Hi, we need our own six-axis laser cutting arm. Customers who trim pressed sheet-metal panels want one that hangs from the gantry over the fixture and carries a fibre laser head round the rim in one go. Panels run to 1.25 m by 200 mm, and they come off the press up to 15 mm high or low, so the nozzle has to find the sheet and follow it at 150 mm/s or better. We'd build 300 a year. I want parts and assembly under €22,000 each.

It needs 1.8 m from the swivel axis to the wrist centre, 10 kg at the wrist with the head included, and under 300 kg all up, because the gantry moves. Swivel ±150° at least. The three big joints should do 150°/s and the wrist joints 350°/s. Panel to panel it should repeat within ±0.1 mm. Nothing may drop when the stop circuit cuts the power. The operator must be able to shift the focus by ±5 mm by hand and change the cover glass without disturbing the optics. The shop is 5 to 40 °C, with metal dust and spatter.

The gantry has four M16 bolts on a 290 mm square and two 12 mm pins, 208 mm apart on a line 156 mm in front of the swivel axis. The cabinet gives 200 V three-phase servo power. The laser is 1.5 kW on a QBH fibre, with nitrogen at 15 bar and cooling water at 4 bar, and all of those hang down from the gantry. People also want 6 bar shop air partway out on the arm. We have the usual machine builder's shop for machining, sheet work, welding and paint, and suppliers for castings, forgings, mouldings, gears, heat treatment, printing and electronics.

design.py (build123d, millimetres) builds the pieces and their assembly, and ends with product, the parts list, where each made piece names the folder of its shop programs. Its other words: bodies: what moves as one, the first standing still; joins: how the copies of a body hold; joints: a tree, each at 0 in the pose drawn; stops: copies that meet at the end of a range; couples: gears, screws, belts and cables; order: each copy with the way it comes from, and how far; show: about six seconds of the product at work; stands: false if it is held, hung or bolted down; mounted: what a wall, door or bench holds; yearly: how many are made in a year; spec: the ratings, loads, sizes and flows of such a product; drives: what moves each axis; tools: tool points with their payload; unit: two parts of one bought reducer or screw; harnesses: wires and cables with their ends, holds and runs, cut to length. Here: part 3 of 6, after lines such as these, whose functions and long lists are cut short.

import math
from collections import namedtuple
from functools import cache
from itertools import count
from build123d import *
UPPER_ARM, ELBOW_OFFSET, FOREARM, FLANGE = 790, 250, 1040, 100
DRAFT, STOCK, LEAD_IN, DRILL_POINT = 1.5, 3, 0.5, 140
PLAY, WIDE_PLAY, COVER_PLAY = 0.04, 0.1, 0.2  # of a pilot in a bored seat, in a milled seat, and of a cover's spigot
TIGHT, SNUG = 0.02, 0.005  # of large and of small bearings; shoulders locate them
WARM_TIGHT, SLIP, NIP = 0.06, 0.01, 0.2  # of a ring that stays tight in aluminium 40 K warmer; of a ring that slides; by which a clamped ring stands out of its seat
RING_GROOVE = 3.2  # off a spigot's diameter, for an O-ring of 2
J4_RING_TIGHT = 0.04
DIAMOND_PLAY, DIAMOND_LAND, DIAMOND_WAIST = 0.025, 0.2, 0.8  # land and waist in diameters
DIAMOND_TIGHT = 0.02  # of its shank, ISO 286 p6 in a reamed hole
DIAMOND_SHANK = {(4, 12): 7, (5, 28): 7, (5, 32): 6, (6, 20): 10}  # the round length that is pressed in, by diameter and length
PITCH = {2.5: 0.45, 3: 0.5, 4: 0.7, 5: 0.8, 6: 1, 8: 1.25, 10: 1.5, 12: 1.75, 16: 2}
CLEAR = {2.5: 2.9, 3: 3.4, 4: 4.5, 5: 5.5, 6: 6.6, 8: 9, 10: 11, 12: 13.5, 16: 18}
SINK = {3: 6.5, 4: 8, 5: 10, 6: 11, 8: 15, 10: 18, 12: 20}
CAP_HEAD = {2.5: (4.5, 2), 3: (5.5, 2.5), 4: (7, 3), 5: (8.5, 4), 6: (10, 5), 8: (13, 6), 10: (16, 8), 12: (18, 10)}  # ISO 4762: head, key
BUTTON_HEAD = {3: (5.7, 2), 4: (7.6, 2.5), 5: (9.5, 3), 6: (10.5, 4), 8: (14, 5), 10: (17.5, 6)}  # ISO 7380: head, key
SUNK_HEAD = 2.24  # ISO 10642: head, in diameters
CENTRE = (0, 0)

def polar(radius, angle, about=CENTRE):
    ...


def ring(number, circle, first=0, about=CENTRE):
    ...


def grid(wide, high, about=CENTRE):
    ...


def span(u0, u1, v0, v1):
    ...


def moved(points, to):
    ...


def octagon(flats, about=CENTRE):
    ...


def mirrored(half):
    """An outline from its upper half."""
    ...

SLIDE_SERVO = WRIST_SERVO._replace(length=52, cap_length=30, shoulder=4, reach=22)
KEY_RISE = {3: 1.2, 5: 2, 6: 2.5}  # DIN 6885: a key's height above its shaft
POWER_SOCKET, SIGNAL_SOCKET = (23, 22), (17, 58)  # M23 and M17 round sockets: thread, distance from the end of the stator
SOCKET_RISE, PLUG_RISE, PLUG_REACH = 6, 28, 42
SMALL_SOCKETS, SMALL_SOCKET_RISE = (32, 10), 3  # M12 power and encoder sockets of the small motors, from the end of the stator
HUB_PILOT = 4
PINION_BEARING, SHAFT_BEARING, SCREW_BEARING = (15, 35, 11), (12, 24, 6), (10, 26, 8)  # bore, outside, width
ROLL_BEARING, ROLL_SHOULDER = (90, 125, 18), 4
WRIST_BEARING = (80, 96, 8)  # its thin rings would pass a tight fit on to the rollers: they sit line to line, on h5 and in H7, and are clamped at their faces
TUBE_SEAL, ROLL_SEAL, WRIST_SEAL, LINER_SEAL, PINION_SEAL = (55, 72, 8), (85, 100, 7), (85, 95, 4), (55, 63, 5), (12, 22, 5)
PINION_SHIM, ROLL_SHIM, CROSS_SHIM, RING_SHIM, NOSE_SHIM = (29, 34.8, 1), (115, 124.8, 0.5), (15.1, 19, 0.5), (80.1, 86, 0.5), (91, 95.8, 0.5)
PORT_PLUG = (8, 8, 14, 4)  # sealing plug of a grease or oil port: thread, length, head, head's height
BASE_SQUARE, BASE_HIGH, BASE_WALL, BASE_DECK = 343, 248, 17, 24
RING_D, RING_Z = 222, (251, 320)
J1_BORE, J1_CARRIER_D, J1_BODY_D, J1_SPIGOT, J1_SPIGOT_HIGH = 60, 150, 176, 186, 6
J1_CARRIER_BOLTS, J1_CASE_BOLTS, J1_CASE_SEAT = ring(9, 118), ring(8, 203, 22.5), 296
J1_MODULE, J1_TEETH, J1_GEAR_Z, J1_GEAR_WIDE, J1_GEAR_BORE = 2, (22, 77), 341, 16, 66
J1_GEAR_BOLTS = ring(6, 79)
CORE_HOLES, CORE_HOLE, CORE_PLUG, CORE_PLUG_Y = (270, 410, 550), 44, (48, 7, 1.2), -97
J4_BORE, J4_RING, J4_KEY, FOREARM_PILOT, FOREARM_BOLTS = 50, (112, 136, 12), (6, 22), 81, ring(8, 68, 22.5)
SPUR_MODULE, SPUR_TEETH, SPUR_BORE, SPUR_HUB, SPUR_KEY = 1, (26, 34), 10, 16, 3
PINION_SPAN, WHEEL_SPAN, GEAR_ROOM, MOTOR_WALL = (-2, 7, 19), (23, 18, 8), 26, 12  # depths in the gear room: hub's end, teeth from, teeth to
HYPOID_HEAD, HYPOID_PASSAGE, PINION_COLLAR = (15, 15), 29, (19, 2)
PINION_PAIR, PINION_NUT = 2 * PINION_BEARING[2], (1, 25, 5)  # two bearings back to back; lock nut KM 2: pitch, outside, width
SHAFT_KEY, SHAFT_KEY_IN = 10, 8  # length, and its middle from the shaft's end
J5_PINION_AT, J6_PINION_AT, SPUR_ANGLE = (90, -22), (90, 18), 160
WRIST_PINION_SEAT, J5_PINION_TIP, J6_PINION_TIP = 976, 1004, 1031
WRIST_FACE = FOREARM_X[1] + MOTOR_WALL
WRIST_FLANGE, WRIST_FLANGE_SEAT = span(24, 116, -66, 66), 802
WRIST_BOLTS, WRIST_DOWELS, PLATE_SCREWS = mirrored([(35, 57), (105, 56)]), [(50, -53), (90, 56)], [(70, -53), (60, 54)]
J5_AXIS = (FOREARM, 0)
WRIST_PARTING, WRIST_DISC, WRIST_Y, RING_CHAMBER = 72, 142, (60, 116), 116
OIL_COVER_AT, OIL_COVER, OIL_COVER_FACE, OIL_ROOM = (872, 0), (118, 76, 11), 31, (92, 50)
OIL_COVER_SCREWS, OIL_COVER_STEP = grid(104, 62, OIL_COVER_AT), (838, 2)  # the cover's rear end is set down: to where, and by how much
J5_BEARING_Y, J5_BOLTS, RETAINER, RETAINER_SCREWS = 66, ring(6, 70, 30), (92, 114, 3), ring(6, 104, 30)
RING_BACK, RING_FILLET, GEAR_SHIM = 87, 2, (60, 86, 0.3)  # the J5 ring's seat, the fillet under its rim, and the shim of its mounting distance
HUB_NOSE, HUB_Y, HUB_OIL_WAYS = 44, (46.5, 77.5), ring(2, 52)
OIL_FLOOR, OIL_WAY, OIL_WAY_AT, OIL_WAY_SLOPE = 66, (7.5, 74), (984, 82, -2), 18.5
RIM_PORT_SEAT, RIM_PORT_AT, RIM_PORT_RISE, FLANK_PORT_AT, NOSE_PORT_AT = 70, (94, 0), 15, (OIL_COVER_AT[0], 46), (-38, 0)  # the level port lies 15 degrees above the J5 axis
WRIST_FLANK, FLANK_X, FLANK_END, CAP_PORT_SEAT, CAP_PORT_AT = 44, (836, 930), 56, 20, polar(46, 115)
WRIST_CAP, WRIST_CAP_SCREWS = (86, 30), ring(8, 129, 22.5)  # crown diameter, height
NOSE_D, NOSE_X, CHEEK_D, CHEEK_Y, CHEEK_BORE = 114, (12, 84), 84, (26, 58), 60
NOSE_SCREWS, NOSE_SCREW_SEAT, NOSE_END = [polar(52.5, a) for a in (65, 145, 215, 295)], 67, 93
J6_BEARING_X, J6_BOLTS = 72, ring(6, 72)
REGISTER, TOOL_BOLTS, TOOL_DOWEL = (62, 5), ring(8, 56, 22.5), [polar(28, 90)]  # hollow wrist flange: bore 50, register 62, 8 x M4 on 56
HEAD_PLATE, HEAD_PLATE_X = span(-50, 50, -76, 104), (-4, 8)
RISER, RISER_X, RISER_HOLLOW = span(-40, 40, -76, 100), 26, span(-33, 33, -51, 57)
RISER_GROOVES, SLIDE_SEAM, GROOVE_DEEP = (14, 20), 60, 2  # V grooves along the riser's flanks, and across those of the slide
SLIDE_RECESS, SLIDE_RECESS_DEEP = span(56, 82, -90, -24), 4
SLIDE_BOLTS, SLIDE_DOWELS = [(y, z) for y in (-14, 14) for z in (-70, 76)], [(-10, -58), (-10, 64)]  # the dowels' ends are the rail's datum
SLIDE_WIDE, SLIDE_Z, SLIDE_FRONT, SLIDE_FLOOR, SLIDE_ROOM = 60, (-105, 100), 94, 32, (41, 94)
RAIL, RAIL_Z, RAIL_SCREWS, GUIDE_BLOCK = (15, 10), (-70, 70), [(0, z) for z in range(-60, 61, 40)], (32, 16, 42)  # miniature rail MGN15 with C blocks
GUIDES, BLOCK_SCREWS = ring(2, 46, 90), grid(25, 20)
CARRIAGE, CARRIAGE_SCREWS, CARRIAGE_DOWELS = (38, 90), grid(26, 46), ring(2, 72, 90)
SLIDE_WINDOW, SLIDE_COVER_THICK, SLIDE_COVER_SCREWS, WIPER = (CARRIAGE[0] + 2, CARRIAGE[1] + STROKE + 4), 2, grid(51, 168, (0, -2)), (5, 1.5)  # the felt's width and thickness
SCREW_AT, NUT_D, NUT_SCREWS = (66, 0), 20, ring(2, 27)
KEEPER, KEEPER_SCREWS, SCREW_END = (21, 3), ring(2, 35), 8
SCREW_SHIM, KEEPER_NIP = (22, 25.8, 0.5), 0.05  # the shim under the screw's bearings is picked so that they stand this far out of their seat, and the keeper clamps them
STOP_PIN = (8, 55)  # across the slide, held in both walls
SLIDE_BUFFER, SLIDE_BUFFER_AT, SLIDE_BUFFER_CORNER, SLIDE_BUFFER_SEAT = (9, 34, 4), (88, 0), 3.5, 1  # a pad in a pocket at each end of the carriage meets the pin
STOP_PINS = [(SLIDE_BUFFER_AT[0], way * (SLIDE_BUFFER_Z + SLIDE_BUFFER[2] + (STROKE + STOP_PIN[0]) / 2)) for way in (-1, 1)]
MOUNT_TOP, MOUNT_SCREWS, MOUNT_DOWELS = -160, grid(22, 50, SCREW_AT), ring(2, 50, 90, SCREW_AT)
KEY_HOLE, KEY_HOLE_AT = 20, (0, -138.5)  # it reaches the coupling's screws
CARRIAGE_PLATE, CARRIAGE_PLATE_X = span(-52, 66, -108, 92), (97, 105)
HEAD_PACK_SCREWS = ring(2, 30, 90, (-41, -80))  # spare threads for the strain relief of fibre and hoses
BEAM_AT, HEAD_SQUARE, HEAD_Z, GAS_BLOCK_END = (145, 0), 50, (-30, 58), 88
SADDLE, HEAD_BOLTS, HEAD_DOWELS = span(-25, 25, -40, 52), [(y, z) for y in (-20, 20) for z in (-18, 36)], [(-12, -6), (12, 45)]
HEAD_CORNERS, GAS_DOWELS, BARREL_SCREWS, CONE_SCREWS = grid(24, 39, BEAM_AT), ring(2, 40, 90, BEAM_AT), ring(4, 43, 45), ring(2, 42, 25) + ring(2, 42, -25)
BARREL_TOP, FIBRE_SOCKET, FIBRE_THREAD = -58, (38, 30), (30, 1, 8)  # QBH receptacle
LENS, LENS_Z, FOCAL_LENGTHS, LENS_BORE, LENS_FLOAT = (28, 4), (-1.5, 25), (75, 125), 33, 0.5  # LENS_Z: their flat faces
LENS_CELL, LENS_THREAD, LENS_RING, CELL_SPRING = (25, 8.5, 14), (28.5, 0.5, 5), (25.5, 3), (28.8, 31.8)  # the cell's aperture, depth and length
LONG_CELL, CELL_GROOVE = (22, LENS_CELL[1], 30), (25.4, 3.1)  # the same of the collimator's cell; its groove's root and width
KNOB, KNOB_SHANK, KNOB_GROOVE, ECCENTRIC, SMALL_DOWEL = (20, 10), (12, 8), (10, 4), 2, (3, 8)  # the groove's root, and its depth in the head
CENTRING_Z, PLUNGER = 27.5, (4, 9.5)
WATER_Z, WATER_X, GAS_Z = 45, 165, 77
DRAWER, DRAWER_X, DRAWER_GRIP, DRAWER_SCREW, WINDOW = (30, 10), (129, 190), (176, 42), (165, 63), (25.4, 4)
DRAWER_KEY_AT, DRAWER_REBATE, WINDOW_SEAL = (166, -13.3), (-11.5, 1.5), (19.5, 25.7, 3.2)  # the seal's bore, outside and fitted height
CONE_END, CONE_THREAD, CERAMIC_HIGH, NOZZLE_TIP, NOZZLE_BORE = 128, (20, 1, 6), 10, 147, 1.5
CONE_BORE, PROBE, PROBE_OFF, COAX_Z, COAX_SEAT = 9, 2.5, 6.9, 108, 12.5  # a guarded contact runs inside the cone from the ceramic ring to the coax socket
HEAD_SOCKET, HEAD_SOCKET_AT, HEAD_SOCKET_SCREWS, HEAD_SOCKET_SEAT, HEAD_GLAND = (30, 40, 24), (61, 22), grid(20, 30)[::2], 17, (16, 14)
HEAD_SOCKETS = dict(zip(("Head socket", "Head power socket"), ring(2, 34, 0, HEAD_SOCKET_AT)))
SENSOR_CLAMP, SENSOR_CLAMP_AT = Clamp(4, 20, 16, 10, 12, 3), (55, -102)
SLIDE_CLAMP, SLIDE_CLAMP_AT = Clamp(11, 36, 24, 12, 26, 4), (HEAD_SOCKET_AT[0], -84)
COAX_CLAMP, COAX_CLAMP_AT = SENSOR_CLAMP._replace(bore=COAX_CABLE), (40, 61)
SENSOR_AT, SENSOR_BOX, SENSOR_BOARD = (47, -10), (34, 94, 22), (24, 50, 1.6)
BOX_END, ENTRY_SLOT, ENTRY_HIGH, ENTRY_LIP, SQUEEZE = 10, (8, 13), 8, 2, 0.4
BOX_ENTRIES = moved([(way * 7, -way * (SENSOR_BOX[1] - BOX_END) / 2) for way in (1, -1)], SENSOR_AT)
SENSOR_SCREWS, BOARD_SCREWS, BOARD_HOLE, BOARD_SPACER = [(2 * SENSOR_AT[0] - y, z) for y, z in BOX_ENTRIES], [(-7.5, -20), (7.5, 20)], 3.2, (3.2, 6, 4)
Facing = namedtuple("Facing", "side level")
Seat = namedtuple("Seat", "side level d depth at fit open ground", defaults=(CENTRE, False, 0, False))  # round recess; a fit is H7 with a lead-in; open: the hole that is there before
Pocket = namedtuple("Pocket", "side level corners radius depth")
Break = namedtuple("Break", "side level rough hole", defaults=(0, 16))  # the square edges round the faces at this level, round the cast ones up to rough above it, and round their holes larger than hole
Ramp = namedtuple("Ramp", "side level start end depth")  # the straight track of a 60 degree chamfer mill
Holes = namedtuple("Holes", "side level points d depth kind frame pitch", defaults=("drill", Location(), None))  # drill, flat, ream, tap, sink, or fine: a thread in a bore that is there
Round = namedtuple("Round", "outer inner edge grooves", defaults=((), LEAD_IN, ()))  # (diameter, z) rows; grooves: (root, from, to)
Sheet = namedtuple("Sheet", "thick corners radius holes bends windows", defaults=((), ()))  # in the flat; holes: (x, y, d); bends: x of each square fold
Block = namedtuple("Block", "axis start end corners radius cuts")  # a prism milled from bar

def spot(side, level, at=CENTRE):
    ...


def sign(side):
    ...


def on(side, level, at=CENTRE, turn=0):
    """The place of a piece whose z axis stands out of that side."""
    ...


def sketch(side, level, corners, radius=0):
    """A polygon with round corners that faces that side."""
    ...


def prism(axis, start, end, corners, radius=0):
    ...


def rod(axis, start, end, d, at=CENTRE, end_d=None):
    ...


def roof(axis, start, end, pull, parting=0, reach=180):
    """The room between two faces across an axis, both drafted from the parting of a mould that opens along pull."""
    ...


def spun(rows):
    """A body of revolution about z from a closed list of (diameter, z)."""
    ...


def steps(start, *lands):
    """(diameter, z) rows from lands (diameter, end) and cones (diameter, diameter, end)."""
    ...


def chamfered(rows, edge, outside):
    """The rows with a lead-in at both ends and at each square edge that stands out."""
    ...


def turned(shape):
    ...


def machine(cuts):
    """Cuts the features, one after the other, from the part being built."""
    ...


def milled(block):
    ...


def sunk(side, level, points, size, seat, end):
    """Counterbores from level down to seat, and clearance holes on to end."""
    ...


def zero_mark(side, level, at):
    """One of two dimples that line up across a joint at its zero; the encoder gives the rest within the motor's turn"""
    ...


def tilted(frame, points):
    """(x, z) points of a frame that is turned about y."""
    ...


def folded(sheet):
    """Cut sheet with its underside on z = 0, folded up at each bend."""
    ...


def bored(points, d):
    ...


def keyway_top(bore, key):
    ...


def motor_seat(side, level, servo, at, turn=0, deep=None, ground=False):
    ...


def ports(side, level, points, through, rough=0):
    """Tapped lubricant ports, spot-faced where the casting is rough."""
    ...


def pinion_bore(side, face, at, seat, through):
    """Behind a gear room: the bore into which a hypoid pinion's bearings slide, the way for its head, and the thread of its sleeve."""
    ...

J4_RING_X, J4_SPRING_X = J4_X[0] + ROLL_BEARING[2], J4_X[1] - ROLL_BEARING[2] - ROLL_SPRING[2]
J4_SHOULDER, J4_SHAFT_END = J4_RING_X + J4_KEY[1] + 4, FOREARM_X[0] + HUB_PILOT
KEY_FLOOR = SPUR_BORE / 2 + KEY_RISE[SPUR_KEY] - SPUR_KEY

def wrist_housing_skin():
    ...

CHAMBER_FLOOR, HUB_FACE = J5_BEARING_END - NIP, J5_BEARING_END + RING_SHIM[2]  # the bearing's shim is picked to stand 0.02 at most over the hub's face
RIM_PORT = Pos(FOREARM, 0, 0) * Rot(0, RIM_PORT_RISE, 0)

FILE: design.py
WRIST_HOUSING_CUTS = [
    Facing("+y", WRIST_Y[1]), Seat("+y", WRIST_Y[1], RING_CHAMBER, WRIST_Y[1] - CHAMBER_FLOOR, J5_AXIS, True),
    Seat("+y", CHAMBER_FLOOR, WRIST_BEARING[1], CHAMBER_FLOOR - J5_BEARING_Y, J5_AXIS, True), Seat("+y", J5_BEARING_Y, 91, 9, J5_AXIS),
    Holes("+y", WRIST_Y[1], moved(WRIST_CAP_SCREWS, J5_AXIS), 4, 8.5, "tap"),
    *[Pocket("+y", WRIST_Y[1], grid(28, 26, (WRIST_FLANGE_SEAT + 14, way * 58)), 5.5, 18) for way in (-1, 1)],
    Pocket("+y", WRIST_Y[1], tilted(RIM_PORT, span(RIM_PORT_SEAT, RIM_PORT_SEAT + 22, -28, 28)), 10, 32),
    Pocket("-y", OIL_COVER_FACE - 3, span(810, 950, -58, 58), 10, 3), Holes("-y", OIL_COVER_FACE, OIL_COVER_SCREWS, 4, 11, "tap"),
    Seat("-y", WRIST_Y[0] - 19, 196, 15, J5_AXIS, open=170), Seat("-y", WRIST_Y[0] - 4, 196, 4, J5_AXIS, open=88), Seat("-y", WRIST_Y[0], WRIST_SEAL[1], WRIST_SEAL[2], J5_AXIS, True, 90),
    *[Pocket("-y", WRIST_FLANGE[0][0] - 1, grid(28, 26, (WRIST_FLANGE_SEAT + 14, way * 59)), 5.5, 22) for way in (-1, 1)],
    *[Pocket("-y", OIL_COVER_FACE, span(*FLANK_X, way * WRIST_FLANK, way * (WRIST_FLANK + 30)), 10, FLANK_END - OIL_COVER_FACE) for way in (-1, 1)],
    Facing("-x", WRIST_FACE), Pocket("-x", WRIST_FACE, [(40, -44, 12), (110.5, -44, 20), (110.5, 44, 20), (40, 44, 12)], 12, GEAR_ROOM),
    *[cut for at in (J5_PINION_AT, J6_PINION_AT) for cut in pinion_bore("-x", WRIST_FACE, at, WRIST_PINION_SEAT, 996)],
    Holes("-x", WRIST_FACE, WRIST_BOLTS, CLEAR[6], 13), Holes("-x", WRIST_FACE, WRIST_DOWELS, 5, 8, "ream"), Holes("-x", WRIST_FACE, PLATE_SCREWS, 4, 11, "tap"),
]
WRIST_HOUSING_EDGES = [Break("+y", WRIST_Y[1]), Break("-y", WRIST_Y[0]), Break("-y", OIL_COVER_FACE, 7), Break("-x", WRIST_FACE)]
WRIST_HOUSING_HOLES = [Holes("+y", CHAMBER_FLOOR, moved(RETAINER_SCREWS, J5_AXIS), 3, 8, "tap"), Holes("+x", 0, [CENTRE], *OIL_WAY, frame=Pos(OIL_WAY_AT) * Rot(0, 0, OIL_WAY_SLOPE)),
                       *[cut._replace(frame=RIM_PORT) for cut in ports("+x", RIM_PORT_SEAT, [RIM_PORT_AT], 13)], *ports("-z", -WRIST_FLANK, [FLANK_PORT_AT], 21),
                       zero_mark("+z", WRIST_DISC / 2 + 1, (FOREARM, J5_BEARING_Y))]


def make_wrist_housing():
    with BuildPart() as housing:
        add(wrist_housing_skin())
        machine(WRIST_HOUSING_CUTS + WRIST_HOUSING_HOLES)
    return housing.part


GASKET = 1
OIL_COVER_TOP = OIL_COVER_FACE - GASKET - OIL_COVER[2]
OIL_COVER_BLOCK = Block("y", OIL_COVER_TOP, OIL_COVER_FACE - GASKET, grid(*OIL_COVER[:2], OIL_COVER_AT), 6, [
    *sunk("-y", OIL_COVER_TOP, OIL_COVER_SCREWS, 4, OIL_COVER_TOP + 4.5, OIL_COVER_FACE), Pocket("+y", OIL_COVER_FACE - GASKET, grid(*OIL_ROOM, OIL_COVER_AT), 12, 7),
    Pocket("-y", OIL_COVER_TOP, span(WRIST_FLANGE_SEAT, OIL_COVER_STEP[0], -50, 50), 10, OIL_COVER_STEP[1])])
OIL_GASKET = Sheet(GASKET, grid(*OIL_COVER[:2], OIL_COVER_AT), 6, bored(OIL_COVER_SCREWS, CLEAR[4]), (), [grid(*OIL_ROOM, OIL_COVER_AT)])


def make_oil_cover():
    return milled(OIL_COVER_BLOCK)


def make_oil_gasket():
    with BuildPart() as gasket:
        add(folded(OIL_GASKET))
    return gasket.part


WRIST_CAP_SEAT = 5
WRIST_CAP_SHAPE = Round(steps(-7, (RING_CHAMBER - COVER_PLAY, 0), (WRIST_DISC, 5), (WRIST_DISC, *WRIST_CAP)), grooves=[(RING_CHAMBER - RING_GROOVE, -5, -2)])
WRIST_CAP_CUTS = [Seat("-z", -7, 104, 18), Seat("-z", 11, 68, 14), *sunk("+z", 16, WRIST_CAP_SCREWS, 4, WRIST_CAP_SEAT, 0), *ports("+z", CAP_PORT_SEAT, [CAP_PORT_AT], 10, WRIST_CAP[1] - CAP_PORT_SEAT)]


def make_wrist_cap():
    with BuildPart() as cap:
        add(turned(WRIST_CAP_SHAPE))
        machine(WRIST_CAP_CUTS)
    return cap.part


J5_RETAINER = Sheet(RETAINER[2], None, RETAINER[1] / 2, [(0, 0, RETAINER[0])])
J5_RETAINER_CUTS = [Holes("+z", RETAINER[2], RETAINER_SCREWS, CLEAR[3], RETAINER[2] + 0.5), Holes("+z", RETAINER[2], RETAINER_SCREWS, 3 * SUNK_HEAD, 0, "sink")]


def make_j5_retainer():
    with BuildPart() as retainer:
        add(folded(J5_RETAINER))
        machine(J5_RETAINER_CUTS)
    return retainer.part


CROSS_RIB = (HUB_Y[0] + PINION_BEARING[2], HUB_Y[1] - PINION_BEARING[2])  # between the cross shaft's bearings, which stand back to back
CROSS_SPACER = (*CROSS_SHIM[:2], CROSS_RIB[1] - CROSS_RIB[0])  # picked to the rib's width, so that the pair keeps the preload that is ground into it
J5_HUB = Round(steps(HUB_Y[0], (HUB_NOSE, CHEEK_Y[1] - HUB_PILOT), (CHEEK_BORE - PLAY, CHEEK_Y[1]), (WRIST_SEAL[0], J5_BEARING_Y), (WRIST_BEARING[0], HUB_FACE), (HUB_NOSE - TIGHT, HUB_Y[1])),
               steps(HUB_Y[0], (PINION_BEARING[1] - SNUG, CROSS_RIB[0]), (HYPOID_PASSAGE, CROSS_RIB[1]), (PINION_BEARING[1] - SNUG, HUB_Y[1])), 0.3)
J5_HUB_CUTS = [Holes("+z", HUB_FACE, J5_BOLTS, CLEAR[4], HUB_FACE - CHEEK_Y[1] + 0.5), Holes("+z", HUB_FACE, HUB_OIL_WAYS, 5, HUB_FACE - CHEEK_Y[1] + HUB_PILOT + 0.5)]
J5_SHIM = Sheet(GEAR_SHIM[2], None, GEAR_SHIM[1] / 2, [*bored(J5_BOLTS, CLEAR[4]), (0, 0, GEAR_SHIM[0])])


def make_j5_hub():
    with BuildPart() as hub:
        add(turned(J5_HUB))
        machine(J5_HUB_CUTS)
    return hub.part


def make_j5_shim():
    """Cut from shim strip in steps of 0.02. It carries the J5 ring on both sides of its screws"""
    with BuildPart() as shim:
        add(folded(J5_SHIM))
    return shim.part


@cache
def wrist_body_core():
    return on("+x", 0) * spun([(0, 0), *steps(0, (40, 24), (80, NOSE_X[1] + 6)), (0, NOSE_X[1] + 6)])


@cache
def wrist_body_skin():
    with BuildPart() as skin:
        nose = spun([(0, NOSE_X[0] - 4), *steps(NOSE_X[0] - 4, (NOSE_D - 30, NOSE_D, NOSE_X[0] + 14), (NOSE_D, NOSE_X[1] + 6)), (0, NOSE_X[1] + 6)])
        add((on("+x", 0) * nose) & roof("x", NOSE_X[0] - 1, NOSE_X[1] + 4, "z"))
        add(rod("y", CHEEK_Y[0] - 2, CHEEK_Y[1] + 6, CHEEK_D) & roof("y", CHEEK_Y[0], CHEEK_Y[1] + STOCK, "z"))
    return skin.part


LINER_SEAL_X = 15
WRIST_BODY_CUTS = [
    Facing("+x", NOSE_X[1]), Seat("+x", NOSE_X[1], WRIST_BEARING[1], NOSE_X[1] - J6_BEARING_X, fit=True, open=76), Seat("+x", J6_BEARING_X, 90, 2, open=76),
    Seat("+x", J6_BEARING_X - 2, 87, 45, open=76), Seat("+x", 25, 87, 5, open=36),
    Seat("+x", LINER_SEAL_X + LINER_SEAL[2], LINER_SEAL[1], LINER_SEAL[2], fit=True, open=36), Seat("+x", LINER_SEAL_X, 57, 6, open=36),
    Facing("+y", CHEEK_Y[1]), Seat("+y", CHEEK_Y[1], CHEEK_BORE, 25.5, fit=True), Holes("+y", CHEEK_Y[1], J5_BOLTS, 4, 11.5, "tap"),
    Holes("+x", NOSE_X[1], NOSE_SCREWS, CLEAR[4], NOSE_X[1] - NOSE_SCREW_SEAT + 1), Holes("-x", NOSE_X[0], NOSE_SCREWS, 12, NOSE_SCREW_SEAT - NOSE_X[0], "flat"), *ports("-x", NOSE_X[0], [NOSE_PORT_AT], 9, 2),
]
WRIST_BODY_HOLES = [zero_mark("+z", CHEEK_D / 2, (0, CHEEK_Y[1] - 5))]


def make_wrist_body():
    with BuildPart() as body:
        add(wrist_body_skin())
        add(wrist_body_core(), mode=Mode.SUBTRACT)
        machine(WRIST_BODY_CUTS + WRIST_BODY_HOLES)
    return body.part


J6_BEARING_END, BEVEL_WHEEL_X = J6_BEARING_X + WRIST_BEARING[2], J6_BEARING_X - RING_SHIM[2]
NOSE_CAP_X = J6_BEARING_END + NOSE_SHIM[2]
NOSE_CAP = Round(steps(NOSE_CAP_X, (WRIST_BEARING[1] - COVER_PLAY, NOSE_X[1]), (NOSE_D, NOSE_END)), steps(NOSE_CAP_X, (NOSE_SHIM[0], NOSE_END - WRIST_SEAL[2]), (WRIST_SEAL[1], NOSE_END)))
NOSE_CAP_CUTS = [Holes("+z", NOSE_END, NOSE_SCREWS, 4, NOSE_END - NOSE_X[1] + 1.5, "tap"), zero_mark("+z", NOSE_END, (0, 52))]


def make_nose_cap():
    with BuildPart() as cap:
        add(turned(NOSE_CAP))
        machine(NOSE_CAP_CUTS)
    return cap.part


FLANGE_FACE, BEVEL_PILOT = FLANGE - REGISTER[1], 56
TOOL_FLANGE = Round(steps(NOSE_X[0] + 1, (LINER_SEAL[0], J6_BEARING_X - 14), (LINER_SEAL[0], BEVEL_PILOT - PLAY, J6_BEARING_X - 12), (BEVEL_PILOT - PLAY, BEVEL_WHEEL_X + NIP), (WRIST_BEARING[0], J6_BEARING_END),
                          (WRIST_SEAL[0], FLANGE_FACE), (REGISTER[0] - PLAY, FLANGE)), steps(NOSE_X[0] + 1, (J4_BORE, FLANGE)), 0.3)
TOOL_FLANGE_CUTS = [*sunk("+z", FLANGE_FACE, J6_BOLTS, 4, FLANGE_FACE - 5, BEVEL_WHEEL_X), Holes("+z", FLANGE, TOOL_BOLTS, 4, 8, "tap"), Holes("+z", FLANGE, TOOL_DOWEL, 4, 6, "ream"),
                    zero_mark("+z", FLANGE_FACE, (0, 37))]


def make_tool_flange():
    with BuildPart() as flange:
        add(turned(TOOL_FLANGE))
        machine(TOOL_FLANGE_CUTS)
    return flange.part


# ---------------------------------------------------------------- slide
TOOL_BOLT_SEAT, MOUNT_SEAT, GUIDE_SEAT, GUIDE_TOP = 3.5, SLIDE_Z[0] - 12, 79.5, SLIDE_FLOOR + GUIDE_BLOCK[1]
HEAD_PLATE_BLOCK = Block("x", *HEAD_PLATE_X, HEAD_PLATE, 2, [
    Seat("-x", HEAD_PLATE_X[0], REGISTER[0], -HEAD_PLATE_X[0], fit=True), Seat("-x", 0, 40, 8.5), Holes("-x", 0, TOOL_DOWEL, 4, 9, "ream"),
    *sunk("+x", HEAD_PLATE_X[1], TOOL_BOLTS, 4, TOOL_BOLT_SEAT, 0), Holes("+x", HEAD_PLATE_X[1], SLIDE_BOLTS, 5, 14, "tap"), Holes("+x", HEAD_PLATE_X[1], SLIDE_DOWELS, 5, 6, "ream")])
RISER_BLOCK = Block("x", HEAD_PLATE_X[1], RISER_X, RISER, 2, [
    Pocket("+x", RISER_X, RISER_HOLLOW, 10, 18.5), Holes("-x", HEAD_PLATE_X[1], SLIDE_BOLTS, CLEAR[5], 18.5), Holes("+x", RISER_X, SLIDE_DOWELS, 5, 19, "ream"),
    *[Ramp(side, sign(side) * RISER[2][0], (x, RISER[0][1] - 3), (x, RISER[2][1] + 3), GROOVE_DEEP) for side in ("+y", "-y") for x in RISER_GROOVES]])
SLIDE_HOUSING = Block("x", RISER_X, SLIDE_FRONT, span(-SLIDE_WIDE / 2, SLIDE_WIDE / 2, *SLIDE_Z), 1, [
    Pocket("+x", SLIDE_FRONT, span(-SLIDE_ROOM[0] / 2, SLIDE_ROOM[0] / 2, SLIDE_Z[0] - 14, SLIDE_ROOM[1]), 11, SLIDE_FRONT - SLIDE_FLOOR),
    Holes("-x", RISER_X, SLIDE_BOLTS, CLEAR[5], 6.5), Holes("-x", RISER_X, RAIL_SCREWS, 3, 7.5, "tap"),
    Holes("-z", SLIDE_Z[0], MOUNT_SCREWS, 4, 10, "tap"),
    Holes("+y", SLIDE_WIDE / 2, [p for at in HEAD_SOCKETS.values() for p in moved(HEAD_SOCKET_SCREWS, at)] + ring(2, SLIDE_CLAMP.screws, 0, SLIDE_CLAMP_AT), 4, 11, "tap"),
    Holes("+y", SLIDE_WIDE / 2, STOP_PINS, *STOP_PIN, "ream"), Holes("-x", RISER_X, SLIDE_DOWELS, 5, 7, "ream"), Holes("-z", SLIDE_Z[0], MOUNT_DOWELS, 4, 8, "ream"),
    Holes("+x", SLIDE_FRONT, SLIDE_COVER_SCREWS, 3, 9, "tap"), Pocket("-y", -SLIDE_WIDE / 2, SLIDE_RECESS, 5.5, SLIDE_RECESS_DEEP),
    *[Ramp(side, sign(side) * SLIDE_WIDE / 2, (RISER_X - 3, SLIDE_SEAM), (SLIDE_FRONT + 3, SLIDE_SEAM), GROOVE_DEEP) for side in ("+y", "-y")]])
# The carriage plate hides the cover's window over the whole stroke, and squeezes the felt round it by a third.
SLIDE_COVER = Sheet(SLIDE_COVER_THICK, span(-SLIDE_WIDE / 2, SLIDE_WIDE / 2, SLIDE_Z[0] + COVER_PLAY, SLIDE_Z[1]), 1, [], (), [grid(*SLIDE_WINDOW)])
SLIDE_COVER_CUTS = [Holes("+z", SLIDE_COVER_THICK, SLIDE_COVER_SCREWS, CLEAR[3], SLIDE_COVER_THICK + 0.5), Holes("+z", SLIDE_COVER_THICK, SLIDE_COVER_SCREWS, 3 * SUNK_HEAD, 0, "sink")]
FELT_WIPER = Sheet(WIPER[1], grid(*[side + 2 * WIPER[0] for side in SLIDE_WINDOW]), 4, [], (), [grid(*SLIDE_WINDOW)])
SCREW_SHOULDER = SLIDE_Z[0] + KEEPER_NIP
SCREW_JOURNAL = SCREW_SHOULDER - 2 * SCREW_BEARING[2]
SCREW_FLOOR = SCREW_JOURNAL - SCREW_SHIM[2]
MOTOR_MOUNT = Block("z", MOUNT_TOP, SLIDE_Z[0], span(SLIDE_FLOOR - 1, SLIDE_FRONT + SLIDE_COVER_THICK, -SLIDE_WIDE / 2, SLIDE_WIDE / 2), 3, [
    *motor_seat("-z", MOUNT_TOP, SLIDE_SERVO, SCREW_AT, deep=10), Seat("-z", MOUNT_TOP + 3.5, 42, 32, SCREW_AT), Holes("-z", MOUNT_TOP, MOUNT_SCREWS, SINK[4], MOUNT_SEAT - MOUNT_TOP, "flat"),
    Seat("+z", SLIDE_Z[0], SCREW_BEARING[1], SLIDE_Z[0] - SCREW_FLOOR, SCREW_AT, True), Holes("+z", SCREW_FLOOR, [SCREW_AT], 23, 4, "flat"),
    Holes("+z", SLIDE_Z[0], MOUNT_SCREWS, CLEAR[4], 12.5), Holes("+z", SLIDE_Z[0], moved(KEEPER_SCREWS, SCREW_AT), 5, 11, "tap"),
    Holes("+z", SLIDE_Z[0], MOUNT_DOWELS, 4, 5, "ream"), Holes("-x", SLIDE_FLOOR - 1, [KEY_HOLE_AT], KEY_HOLE, 25, "flat")])
GUIDE_SCREWS = [at for guide in GUIDES for at in moved(BLOCK_SCREWS, guide)]
CARRIAGE_BLOCK = Block("x", GUIDE_TOP, CARRIAGE_PLATE_X[0], grid(*CARRIAGE), 1, [
    Holes("+x", CARRIAGE_PLATE_X[0], GUIDE_SCREWS, SINK[3], CARRIAGE_PLATE_X[0] - GUIDE_SEAT, "flat"), Holes("+x", CARRIAGE_PLATE_X[0], CARRIAGE_SCREWS, 4, 11, "tap"),
    Holes("+x", CARRIAGE_PLATE_X[0], CARRIAGE_DOWELS, 4, 7, "ream"), Holes("-x", GUIDE_TOP, GUIDE_SCREWS, 3.6, GUIDE_SEAT - GUIDE_TOP + 0.5),
    Seat("-z", -CARRIAGE[1] / 2, NUT_D, 26, SCREW_AT, True), Holes("-z", 26 - CARRIAGE[1] / 2, [SCREW_AT], 18, CARRIAGE[1] - 25), Holes("-z", -CARRIAGE[1] / 2, moved(NUT_SCREWS, SCREW_AT), 3, 8, "tap"),
    *[Pocket(side, sign(side) * CARRIAGE[1] / 2, grid(*[size + COVER_PLAY for size in SLIDE_BUFFER[:2]], SLIDE_BUFFER_AT), SLIDE_BUFFER_CORNER, SLIDE_BUFFER_SEAT) for side in ("-z", "+z")]])
CARRIAGE_PLATE_BLOCK = Block("x", *CARRIAGE_PLATE_X, CARRIAGE_PLATE, 2, [
    *sunk("+x", CARRIAGE_PLATE_X[1], CARRIAGE_SCREWS, 4, CARRIAGE_PLATE_X[1] - 4.5, CARRIAGE_PLATE_X[0]), Holes("+x", CARRIAGE_PLATE_X[1], HEAD_BOLTS + SENSOR_SCREWS, 4, 9.5, "tap"),
    Holes("+x", CARRIAGE_PLATE_X[1], moved(BOARD_SCREWS, SENSOR_AT) + ring(2, SENSOR_CLAMP.screws, 0, SENSOR_CLAMP_AT) + ring(2, COAX_CLAMP.screws, 0, COAX_CLAMP_AT), 3, 9.5, "tap"),
    Holes("+x", CARRIAGE_PLATE_X[1], CARRIAGE_DOWELS, 4, 9, "ream"), Holes("+x", CARRIAGE_PLATE_X[1], HEAD_DOWELS, 5, 9, "ream"), Holes("+x", CARRIAGE_PLATE_X[1], HEAD_PACK_SCREWS, 6, 10, "tap")])


def make_head_plate():
    return milled(HEAD_PLATE_BLOCK)


def make_riser():
    return milled(RISER_BLOCK)


def make_slide_housing():
    return milled(SLIDE_HOUSING)


def make_slide_cover():
    with BuildPart() as cover:
        add(folded(SLIDE_COVER))
        machine(SLIDE_COVER_CUTS)
    return cover.part


def make_felt_wiper():
    with BuildPart() as wiper:
        add(folded(FELT_WIPER))
    return wiper.part


def make_motor_mount():
    return milled(MOTOR_MOUNT)


def make_carriage():
    return milled(CARRIAGE_BLOCK)


def make_carriage_plate():
    return milled(CARRIAGE_PLATE_BLOCK)


# ---------------------------------------------------------------- cutting head
HEAD_BACK, HEAD_FRONT, HEAD_SIDE = BEAM_AT[0] - HEAD_SQUARE / 2, BEAM_AT[0] + HEAD_SQUARE / 2, HEAD_SQUARE / 2
HEAD_BOLT_SEAT = HEAD_FRONT - 7.5
CUSHION, CONE_PILOT, HEAD_FLANGE = 1.2, 22, 4  # a squeezed O-ring of 1.5; the cone's spigot; flanges of barrel and cone
CONE_SEAT = GAS_BLOCK_END - 2 - CUSHION
COLLIMATOR_MOUTH, FOCUS_MOUTH = LENS_Z[0] + LENS_CELL[1], LENS_Z[1] - LENS_CELL[1]
CELL_FLOOR, KNOB_AT = FOCUS_MOUTH + LENS_CELL[2], (0, COLLIMATOR_MOUTH - LENS_CELL[2] - SMALL_DOWEL[0] / 2)
KNOB_SCREW, SLOT_FLOOR = (HEAD_FRONT - KNOB_GROOVE[1], KNOB_AT[1]), HEAD_Z[1] + DRAWER[1]
CENTRING = {"+x": (HEAD_FRONT, (0, CENTRING_Z)), "-y": (-HEAD_SIDE, (BEAM_AT[0], CENTRING_Z)), "+y": (HEAD_SIDE, (BEAM_AT[0], CENTRING_Z)), "-x": (HEAD_BACK, (0, CENTRING_Z))}
SADDLE_BLOCK = Block("x", CARRIAGE_PLATE_X[1], HEAD_BACK, SADDLE, 2, [
    Holes("+x", HEAD_BACK, HEAD_BOLTS, CLEAR[4], HEAD_BACK - CARRIAGE_PLATE_X[1] + 0.5), Holes("+x", HEAD_BACK, HEAD_DOWELS, 5, 16, "ream"), Holes("+x", HEAD_BACK, [(0, CENTRING_Z)], 6, 2)])
HEAD_BODY = Block("x", HEAD_BACK, HEAD_FRONT, span(-HEAD_SIDE, HEAD_SIDE, *HEAD_Z), 1, [
    Seat("-z", HEAD_Z[0], LENS_BORE, CELL_FLOOR - HEAD_Z[0], BEAM_AT, True), Holes("-z", HEAD_Z[0], moved(BARREL_SCREWS, BEAM_AT), 3, 7, "tap"),
    Holes("+z", HEAD_Z[1], [BEAM_AT], 22, 29), Holes("+z", HEAD_Z[1], HEAD_CORNERS, 4, 11, "tap"), Holes("+z", HEAD_Z[1], GAS_DOWELS, 4, 7, "ream"),
    Holes("+z", HEAD_Z[1], [DRAWER_KEY_AT], SMALL_DOWEL[0], SMALL_DOWEL[1] - DRAWER_REBATE[1] + COVER_PLAY, "ream"), *sunk("+x", HEAD_FRONT, HEAD_BOLTS, 4, HEAD_BOLT_SEAT, BEAM_AT[0]),
    Seat("+x", HEAD_FRONT, KNOB_SHANK[0], 11, KNOB_AT, True), Holes("+x", HEAD_FRONT, [polar(12.5, angle, KNOB_AT) for angle in range(-90, 91, 30)], 1.5, 0.3),  # the knob's ticks
    Holes("-x", HEAD_BACK, HEAD_BOLTS, CLEAR[4], HEAD_SIDE), Holes("-x", HEAD_BACK, HEAD_DOWELS, 5, 6.5, "ream"), *[Holes(side, level, [at], 4, 10.5, "tap") for side, (level, at) in CENTRING.items()],
    Holes("-y", -HEAD_SIDE, [KNOB_SCREW], CLEAR[3], 10), Holes("-y", 10 - HEAD_SIDE, [KNOB_SCREW], 3, 10.5, "tap"),
    *[cut for side in ("+y", "-y") for cut in (Holes(side, sign(side) * HEAD_SIDE, [(WATER_X, WATER_Z)], 4.2, HEAD_SIDE + 1), Holes(side, sign(side) * HEAD_SIDE, [(WATER_X, WATER_Z)], 5, 6, "tap"))]])
GAS_BLOCK = Block("z", HEAD_Z[1], GAS_BLOCK_END, grid(HEAD_SQUARE, HEAD_SQUARE, BEAM_AT), 1, [
    Seat("+z", GAS_BLOCK_END, CONE_PILOT, GAS_BLOCK_END - CONE_SEAT, BEAM_AT, True), *sunk("+z", GAS_BLOCK_END, HEAD_CORNERS, 4, GAS_BLOCK_END - 8, HEAD_Z[1]),
    Holes("+z", GAS_BLOCK_END, moved(CONE_SCREWS, BEAM_AT), 3, 5.5, "tap"), Pocket("-z", HEAD_Z[1], span(DRAWER_X[0] - 0.5, HEAD_FRONT + 13, -DRAWER[0] / 2, DRAWER[0] / 2), 7, DRAWER[1]),
    Seat("-z", SLOT_FLOOR, 16, 18, BEAM_AT, True), Holes("-z", HEAD_Z[1], GAS_DOWELS, 4, 6, "ream"), Ramp("+x", HEAD_FRONT, (-13, SLOT_FLOOR - 0.5), (13, SLOT_FLOOR - 0.5), 3),  # the seal's lead-ins
    Holes("+y", HEAD_SIDE, [(BEAM_AT[0], GAS_Z)], 5, 19, "tap"), Holes("+y", HEAD_SIDE, [DRAWER_SCREW], CLEAR[3], 10.5)])
# The seal is pressed into the drawer and keeps the glass in it; the gas presses the glass onto the drawer's ledge, and the drawer onto the head body.
# The flared grip doesn't enter the slot, and a pin in the slot's mouth lets only the side with the rebate pass.
DRAWER_END, WINDOW_Z = SLOT_FLOOR - 0.1, SLOT_FLOOR - WINDOW_SEAL[2] - WINDOW[1]
DRAWER_SIDE, GRIP_SIDE = DRAWER[0] / 2 - PLAY, DRAWER_GRIP[1] / 2
WINDOW_DRAWER = Block("z", HEAD_Z[1], DRAWER_END, mirrored([(DRAWER_X[0], DRAWER_SIDE, 7), (DRAWER_GRIP[0], DRAWER_SIDE, 10), (DRAWER_GRIP[0] + 6, GRIP_SIDE, 3), (DRAWER_X[1], GRIP_SIDE, 3)]), 7, [
    Seat("+z", DRAWER_END, WINDOW[0] + WIDE_PLAY, DRAWER_END - WINDOW_Z, BEAM_AT), Holes("+z", WINDOW_Z, [BEAM_AT], 19, 3.5, "flat"),
    Pocket("-z", HEAD_Z[1], span(DRAWER_X[0] - 8, HEAD_FRONT + 6, DRAWER_REBATE[0] - 16, DRAWER_REBATE[0]), 5.5, DRAWER_REBATE[1]), Holes("+y", DRAWER_SIDE, [DRAWER_SCREW], 3, 8, "tap")])
SENSOR_TOP = CARRIAGE_PLATE_X[1] + SENSOR_BOX[2]
SENSOR_BOX_BLOCK = Block("x", CARRIAGE_PLATE_X[1], SENSOR_TOP, grid(*SENSOR_BOX[:2], SENSOR_AT), 4, [
    Pocket("-x", CARRIAGE_PLATE_X[1], grid(SENSOR_BOX[0] - 4, SENSOR_BOX[1] - 2 * BOX_END, SENSOR_AT), 3.5, SENSOR_BOX[2] - 2), Holes("-x", CARRIAGE_PLATE_X[1], SENSOR_SCREWS, CLEAR[4], SENSOR_BOX[2] + 0.5),
    *[Pocket("-x", CARRIAGE_PLATE_X[1], grid(ENTRY_SLOT[0], BOX_END + 8, at), 3.5, ENTRY_SLOT[1]) for at in BOX_ENTRIES]])
BARREL = Round(steps(BARREL_TOP, (36, HEAD_Z[0] - HEAD_FLANGE), (HEAD_SQUARE - 0.5, HEAD_Z[0]), (LENS_BORE - PLAY, HEAD_Z[0] + HUB_PILOT)),
               steps(BARREL_TOP, (FIBRE_THREAD[0], BARREL_TOP + FIBRE_THREAD[2] + 1), (FIBRE_THREAD[0] - FIBRE_THREAD[1], BARREL_TOP + FIBRE_THREAD[2] + 4), (26, HEAD_Z[0] + HUB_PILOT)), 0.3)
BARREL_CUTS = [Holes("+z", HEAD_Z[0], BARREL_SCREWS, CLEAR[3], HEAD_FLANGE + 0.5)]
COLLIMATOR_CELL, FOCUS_CELL = [Round(steps(0, (LENS_BORE - play, length)), steps(0, (LENS_THREAD[0], LENS_THREAD[2]), (LENS[0], deep), (aperture, length)), 0.2, grooves)
                               for (aperture, deep, length), play, grooves in ((LONG_CELL, PLAY, [(CELL_GROOVE[0], LENS_CELL[2], LENS_CELL[2] + CELL_GROOVE[1])]), (LENS_CELL, 2 * LENS_FLOAT, ()))]
FOCUS_KNOB = Round(steps(-KNOB_SHANK[1], (KNOB_SHANK[0] - PLAY, 0), KNOB), edge=0.3, grooves=[(KNOB_GROOVE[0], -KNOB_GROOVE[1] - 1.6, 1.6 - KNOB_GROOVE[1])])
FOCUS_KNOB_CUTS = [Holes("-z", -KNOB_SHANK[1], [(ECCENTRIC, 0)], SMALL_DOWEL[0], SMALL_DOWEL[1] / 2, "ream")]
FOCUS_KNOB_MARK = [Holes("+z", KNOB[1], [(7.5, 0)], 1.5, 0.3)]
CONE_NECK = CONE_END - CONE_THREAD[2] - 2
SENSOR_CONE = Round(steps(GAS_BLOCK_END - 2, (CONE_PILOT - PLAY, GAS_BLOCK_END), (49, GAS_BLOCK_END + HEAD_FLANGE), (35, 23, CONE_NECK), (CONE_THREAD[0], CONE_END)),
                    edge=0.3, grooves=[(CONE_THREAD[0] - 1.6, CONE_NECK, CONE_NECK + 2)])
SENSOR_CONE_BORES = [Holes("-z", GAS_BLOCK_END - 2, [CENTRE], 14, 14), Holes("+z", CONE_END, [CENTRE], CONE_BORE, 30)]
PROBE_LONG = CONE_END - COAX_Z + 1

SENSOR_CONE_CUTS = [Holes("+z", GAS_BLOCK_END + HEAD_FLANGE, CONE_SCREWS, CLEAR[3], HEAD_FLANGE + 0.5), Holes("+z", CONE_END, [(0, PROBE_OFF)], PROBE, PROBE_LONG, "ream"), Holes("+z", CONE_END, [(0, -PROBE_OFF)], PROBE, 3),
                    Holes("+y", COAX_SEAT, [(0, COAX_Z)], 5, 4.7, "tap")]
SENSOR_CONE_FLAT = [Pocket("+z", CONE_NECK, span(-22, 22, COAX_SEAT, COAX_SEAT + 16), 5.5, CONE_NECK - COAX_Z + 6)]
CERAMIC_RIM, NOZZLE_SEAT = CONE_END + 3, CONE_END + CERAMIC_HIGH
RING_NUT = Round(steps(CONE_END - 5, (24, CERAMIC_RIM + 2)), steps(CONE_END - 5, (CONE_THREAD[0], CONE_END + 1), (CONE_THREAD[0] - CONE_THREAD[1], CERAMIC_RIM), (14.4, CERAMIC_RIM + 2)), 0.3)
NOZZLE_THREAD = (8, 0.75, 6)
NOZZLE = Round(steps(NOZZLE_SEAT - NOZZLE_THREAD[2], (NOZZLE_THREAD[0], NOZZLE_SEAT), (13, NOZZLE_SEAT + 4), (13, 3.5, NOZZLE_TIP)), edge=0.3, grooves=[(6.8, NOZZLE_SEAT - 1.5, NOZZLE_SEAT)])
NOZZLE_BORES = [Holes("-z", NOZZLE_SEAT - NOZZLE_THREAD[2], [CENTRE], 4, 12), Holes("+z", NOZZLE_TIP, [CENTRE], NOZZLE_BORE, 4)]


def make_saddle():
    return milled(SADDLE_BLOCK)


def make_head_body():
    return milled(HEAD_BODY)


def make_gas_block():
    return milled(GAS_BLOCK)


def make_window_drawer():
    return milled(WINDOW_DRAWER)


def make_sensor_box():
    return milled(SENSOR_BOX_BLOCK)


def make_sensor_board():
    """The oscillator whose pitch follows the capacitance between nozzle and sheet"""
    with BuildPart() as board:
        with BuildSketch():
            Rectangle(*SENSOR_BOARD[:2])
            with Locations(*BOARD_SCREWS):
                Circle(BOARD_HOLE / 2, mode=Mode.SUBTRACT)
        extrude(amount=SENSOR_BOARD[2])
    return board.part


def make_collimator_barrel():
    with BuildPart() as barrel:
        add(turned(BARREL))
        machine(BARREL_CUTS)
    return barrel.part


def make_collimator_cell():
    with BuildPart() as cell:
        add(turned(COLLIMATOR_CELL))
    return cell.part


def make_focus_cell():
    with BuildPart() as cell:
        add(turned(FOCUS_CELL))
    return cell.part


def make_focus_knob():
    """Knurled."""
    with BuildPart() as knob:
        add(turned(FOCUS_KNOB))
        machine(FOCUS_KNOB_CUTS + FOCUS_KNOB_MARK)
    return knob.part


def make_sensor_cone():
    with BuildPart() as cone:
        add(turned(SENSOR_CONE))
        machine(SENSOR_CONE_BORES + SENSOR_CONE_FLAT + SENSOR_CONE_CUTS)
    return cone.part


def make_ring_nut():
    """Knurled."""
    with BuildPart() as nut:
        add(turned(RING_NUT))
    return nut.part


def make_nozzle():
    """Its collar is knurled."""
    with BuildPart() as nozzle:
        add(turned(NOZZLE))
        machine(NOZZLE_BORES)
    return nozzle.part


# ---------------------------------------------------------------- standard parts
def hexagon(flats):
    return ring(6, flats / math.cos(math.radians(30)))


def solid_of(rows):
    return spun([(0, rows[0][1]), *rows, (0, rows[-1][1])])


def cap_screw(d, length):
    head, key = CAP_HEAD[d]
    return solid_of([(0.85 * d, -length), (d, 0.08 * d - length), (d, 0), (head, 0), (head, 0.9 * d), (head - 0.2 * d, d)]) - prism("z", 0.45 * d, d, hexagon(key))


def button_screw(d, length):
    head, key = BUTTON_HEAD[d]
    dome = [(head, 0.08 * d), (0.9 * head, 0.22 * d), (0.68 * head, 0.43 * d), (0.44 * head, 0.55 * d)]
    return solid_of([(0.85 * d, -length), (d, 0.08 * d - length), (d, 0), (head, 0), *dome]) - prism("z", 0.2 * d, d, hexagon(key))


def countersunk_screw(d, length):
    head = SUNK_HEAD * d
    return solid_of([(0.8 * d, -length), (d, 0.1 * d - length), (d, (d - head) / 2), (head, 0)]) - prism("z", -0.44 * d, 0, hexagon(BUTTON_HEAD[d][1]))


def set_screw(d, length):
    return solid_of([(0.78 * d, -length), (d, 0.12 * d - length), (d, 0)]) - prism("z", -0.6 * d, 0, hexagon(d / 2))


def make_port_plug():
    d, length, head, high = PORT_PLUG
    return solid_of(steps(-length, (d, 0), (head, high))) - prism("z", 0, high, hexagon(4))


def make_core_plug():
    d, high, wall = CORE_PLUG
    return dowel(d, high) - rod("z", wall, high, d - 2 * wall)


def sleeve(bore, outside, length):
    return spun(span(bore, outside, 0, length))


def dowel(d, length):
    return turned(Round(steps(0, (d, length)), edge=0.3))


def diamond_pin(d, length):
    """Its head bears on two lands at +y and -y, and is relieved along x."""
    shank, land, waist = DIAMOND_SHANK[d, length], DIAMOND_LAND * d / 2, DIAMOND_WAIST * d / 2
    with BuildPart() as pin:
        extrude(sketch("+z", shank, [(-land, -d / 2), (land, -d / 2), (waist, 0), (land, d / 2), (-land, d / 2), (-waist, 0)]), length - shank)
        add(dowel(d - DIAMOND_PLAY, length), mode=Mode.INTERSECT)
        add(dowel(d + DIAMOND_TIGHT, length) & rod("z", 0, shank, 2 * d))
    return pin.part


def o_ring(bore, cord):
    return Solid.make_torus((bore + cord) / 2, cord / 2)


def spigot_ring(spigot):
    """As fitted: it is stretched onto its groove's root, so that it passes under the seat's lead-in."""
    return o_ring(spigot - RING_GROOVE, 2)


def parallel_key(size, length):
    """It lies along z, with its underside on x = 0."""
    return prism("x", 0, size, grid(size, length), size / 2)


def race(bore, outside, wide, shoulder, gap):
    d = bore + (outside - bore) * (0.33 if outside < 50 else 0.49) + gap
    return steps(0, (d - shoulder, wide / 2), (d - shoulder, d + shoulder, wide / 2 + 1), (d + shoulder, wide)) if shoulder else steps(0, (d, wide))


def inner_ring(bore, outside, wide, shoulder=0):
    return spun([*chamfered(steps(0, (bore, wide)), 0.3, False), *race(bore, outside, wide, shoulder, -0.1)[::-1]])


def outer_ring(bore, outside, wide, shoulder=0):
    return spun([*chamfered(steps(0, (outside, wide)), 0.3, True), *race(bore, outside, wide, shoulder, 0.3)[::-1]])


def lip_seal(bore, outside, wide):
    wall = (outside - bore) / 4
    return spun([(bore + 1, 0), (outside, 0), (outside, wide), (outside - wall, wide), (outside - wall, wide / 3), (bore + wall, wide / 3), (bore + wall, wide), (bore, wide), (bore, wide / 2)])


def make_lock_nut():
    return prism("z", 0, 5, hexagon(16)) - rod("z", 0, 5, 10)


def make_pinion_nut():
    _, outside, wide = PINION_NUT
    return sleeve(PINION_BEARING[0], outside, wide).cut(*[prism("z", 0, wide, grid(4, 4, at)) for at in ring(4, outside)])


def thread(male, d, start, end, pitch=None):
    return {"male": male, "d": d, "pitch": pitch or PITCH[d], "from": list(start), "to": list(end)}


def tapped(cuts):
    return [thread(False, c.d, spot(c.side, c.level, p), spot(c.side, c.level - sign(c.side) * c.depth, p)) for c in cuts if c.kind == "tap" for p in c.points]


def keyed_bore(bore, key, start, end):
    return rod("z", start, end, bore) + prism("z", start, end, span(0, keyway_top(bore, key), -key / 2, key / 2))


# ---------------------------------------------------------------- servo motors: flange on z = 0, shaft along +z, sockets on +x
def rotor_rows(servo, gap):
    """Encoder disc, brake disc, magnet drum and journal"""
    back, neck = -servo.length, servo.shaft + 4 + 2 * gap
    return steps(back - 14 - gap, (round(servo.cap * 0.7) + 2 * gap, back - 11 + gap), (neck, back + 10 - gap), (round(servo.size * 0.7) + 2 * gap, back + 14 + gap),
                 (neck, round(back * 0.62) - gap), (servo.size / 2 + 2 * gap, -servo.flange - 6 + gap), (neck, servo.shoulder))


def round_sockets(servo):
    return [(d, -servo.length + back) for d, back in (POWER_SOCKET, SIGNAL_SOCKET)]


def servo_stator(servo):
    side = servo.size / 2
    with BuildPart() as stator:
        extrude(sketch("+z", -servo.flange, grid(servo.size, servo.size), 5), servo.flange)
        if servo is SLIDE_SERVO:  # square, with a flute in each corner for the screws
            extrude(sketch("+z", -servo.length, grid(servo.size - 2, servo.size - 2)), servo.length - servo.flange)
            add([prism("z", -servo.length, -servo.flange, grid(22, 22, at), 5.5) for at in grid(servo.size, servo.size)], mode=Mode.SUBTRACT)
        else:
            extrude(sketch("+z", -servo.length, octagon(servo.size - 2), 2), servo.length - 1)
        add(turned(Round(steps(-servo.length - servo.cap_length, (servo.cap, -servo.flange)), edge=3)))
        add(turned(Round(steps(-1, (servo.pilot - PLAY, servo.pilot_high)), grooves=[(servo.pilot - RING_GROOVE, 1.2, 4)] * (servo.size > 60))))
        if servo.size > 60:
            for d, z in round_sockets(servo):
                add([prism("x", side - 2, side + SOCKET_RISE, grid(d + 7, d + 7, (0, z)), 3), rod("x", side, side + SOCKET_RISE + 10, d, (0, z))])
        else:
            add([prism("x", side - 2, side + SMALL_SOCKET_RISE, grid(20, 19, (0, back - servo.length)), 3) for back in SMALL_SOCKETS])
        add(solid_of(rotor_rows(servo, 0.2)), mode=Mode.SUBTRACT)
        machine([Holes("+z", 0, ring(4, servo.circle, 45), CLEAR[servo.screw], servo.flange, "flat")])
    return stator.part


def shaft_end(level, size):
    return [Holes("+z", level, [CENTRE], size, 2.75 * size, "tap")]


def servo_rotor(servo):
    length = (servo.reach - servo.shoulder) * 0.7
    with BuildPart() as rotor:
        add(solid_of([*rotor_rows(servo, 0), *steps(servo.shoulder, (servo.shaft - 0.02, servo.reach))]))
        if servo is not SLIDE_SERVO:
            add(prism("x", servo.shaft / 2 - 1.5, servo.shaft / 2 + KEY_RISE[servo.key], grid(servo.key - 0.02, length, (0, servo.reach - 2 - length / 2)), servo.key / 2 - 0.1))
        machine(shaft_end(servo.reach, servo.end_screw))
    return rotor.part


def elbow_plug(d):
    """It screws onto its socket at z = 0; the cable leaves along +x."""
    with BuildPart() as plug:
        add(turned(Round(steps(0, (d + 5, 14), (d + 2, PLUG_RISE + d / 2 + 2)), edge=1)))
        add([rod("x", 0, PLUG_REACH - 10, d, (0, PLUG_RISE)), prism("x", PLUG_REACH - 12, PLUG_REACH, moved(hexagon(d + 1), (0, PLUG_RISE)), 1)])
        add(rod("z", 0, 10.5, d), mode=Mode.SUBTRACT)
    return plug.part


# ---------------------------------------------------------------- cycloidal reducers; discs, cranks and pins stay undrawn
def reducer_case(r):
    with BuildPart() as case:
        add(turned(Round(steps(-r.spigot_length, (r.spigot - PLAY, 0), (r.outside, r.flange), (r.spigot, r.flange + r.nose)),
                         steps(-r.spigot_length, (r.spigot - 14, r.flange + r.nose)), grooves=[(r.spigot - RING_GROOVE, -8, -5)])))
        machine([Holes("+z", r.flange, ring(r.bolts, r.circle), CLEAR[r.screw], r.flange, "flat")])
    return case.part


def carrier_holes(r):
    return [Holes("+z", r.length, r.hub_bolts, r.hub_screw, 2 * r.hub_screw, "tap")]


def reducer_carrier(r, servo):
    with BuildPart() as carrier:
        add(turned(Round(steps(2 - r.spigot_length, (r.spigot - 14.4, r.flange + r.nose), (r.output - PLAY, r.length)))))
        add(rod("z", -r.spigot_length, 20.2, servo.shaft + 14.4), mode=Mode.SUBTRACT)
        machine(carrier_holes(r))
    return carrier.part


INPUT_WEB = 8


def reducer_input(r, servo, drum):
    """It is keyed to the motor's shaft, and drawn onto its end by a screw."""
    end = servo.reach - (drum[1] - drum[0])
    with BuildPart() as gear:
        add(turned(Round(steps(2 - r.spigot_length, (servo.shaft + 14, 20)))))
        add(keyed_bore(servo.shaft, servo.key, -r.spigot_length, end), mode=Mode.SUBTRACT)
        machine(sunk("+z", 20, [CENTRE], servo.end_screw, end + INPUT_WEB, end))
    return gear.part


J1_FOOT = BASE_HIGH - HUB_PILOT
J1_CARRIER_HOLES, J1_SLEEVE_HOLES = [Holes("-z", J1_FOOT, J1_CARRIER_BOLTS, 10, 20, "tap")], [Holes("+z", J1_GEAR_Z, J1_GEAR_BOLTS, 5, 11, "tap")]


def make_j1_reducer_case():
    top = RING_Z[1] + J1_SPIGOT_HIGH
    with BuildPart() as case:
        add(turned(Round(steps(RING_Z[0], (RING_D, RING_Z[1]), (J1_SPIGOT - PLAY, top)), steps(RING_Z[0], (J1_BODY_D, top)), grooves=[(J1_SPIGOT - RING_GROOVE, top - 4.5, top - 1.5)])))
        machine(sunk("-z", RING_Z[0], J1_CASE_BOLTS, 8, J1_CASE_SEAT, RING_Z[1]))
    return case.part


def make_j1_reducer_carrier():
    with BuildPart() as carrier:
        add(turned(Round(steps(J1_FOOT, (J1_CARRIER_D - PLAY, RING_Z[0]), (J1_BODY_D - 0.4, RING_Z[1])), steps(J1_FOOT, (J1_BORE, 295.8), (86.4, 308.2), (76.4, RING_Z[1])))))
        machine(J1_CARRIER_HOLES)
    return carrier.part


def make_j1_reducer_sleeve():
    with BuildPart() as part:
        add(turned(Round(steps(296, (86, 308), (76, J1_GEAR_Z - 16), (92, J1_GEAR_Z), (J1_GEAR_BORE - PLAY, J1_GEAR_Z + 8)), steps(296, (59, J1_GEAR_Z + 8)))))
        machine(J1_SLEEVE_HOLES)
    return part.part


# ---------------------------------------------------------------- lapped hypoid sets and bevel pair
# Hypoid pinion and ring are drawn to their pitch surfaces, which touch; the bevel pair's spiral teeth are drawn straight
def key_seat(end):
    return prism("x", KEY_FLOOR, SPUR_BORE, grid(SPUR_KEY, SHAFT_KEY, (0, end - SHAFT_KEY_IN)), SPUR_KEY / 2)


PINION_END = -WHEEL_SPAN[2] - 0.5


def hypoid_pinion(seat, tip):
    """z = 0 is the face of the gear room; the head lies at depth tip, and the collar of the bearings at depth seat."""
    (head, length), (collar, wide), tail = HYPOID_HEAD, PINION_COLLAR, SHAFT_BEARING[0]
    with BuildPart() as pinion:
        add(solid_of(steps(-tip, (head - 3, head - PLAY, 1.5 - tip), (head - PLAY, length - tip), (tail, -seat - wide), (collar, -seat), (PINION_BEARING[0] + SNUG, PINION_PAIR - seat - 1.5),
                           (PINION_BEARING[0], PINION_PAIR + PINION_NUT[2] - seat), (tail - SLIP, -WHEEL_SPAN[0]), (SPUR_BORE - 0.02, PINION_END))))
        add(key_seat(PINION_END), mode=Mode.SUBTRACT)
        machine(shaft_end(PINION_END, 4))
    return pinion.part


def pinion_threads(seat):
    pitch, _, wide = PINION_NUT
    return [*tapped(shaft_end(PINION_END, 4)), thread(True, PINION_BEARING[0], (0, 0, PINION_PAIR + wide - seat), (0, 0, PINION_PAIR - seat - 1.5), pitch)]


def make_j4_ring():
    inner, outer, high = J4_RING
    face = J4_RING_X + high
    with BuildPart() as gear:
        add(solid_of([*steps(J4_RING_X, (104, J4_RING_X + 1), (outer, face)), (inner, face), (inner, face - 3), (104, face - 3), (104, J4_SHOULDER)]))
        add(keyed_bore(ROLL_BEARING[0] + TIGHT - J4_RING_TIGHT, J4_KEY[0], J4_RING_X, J4_SHOULDER), mode=Mode.SUBTRACT)
    return gear.part
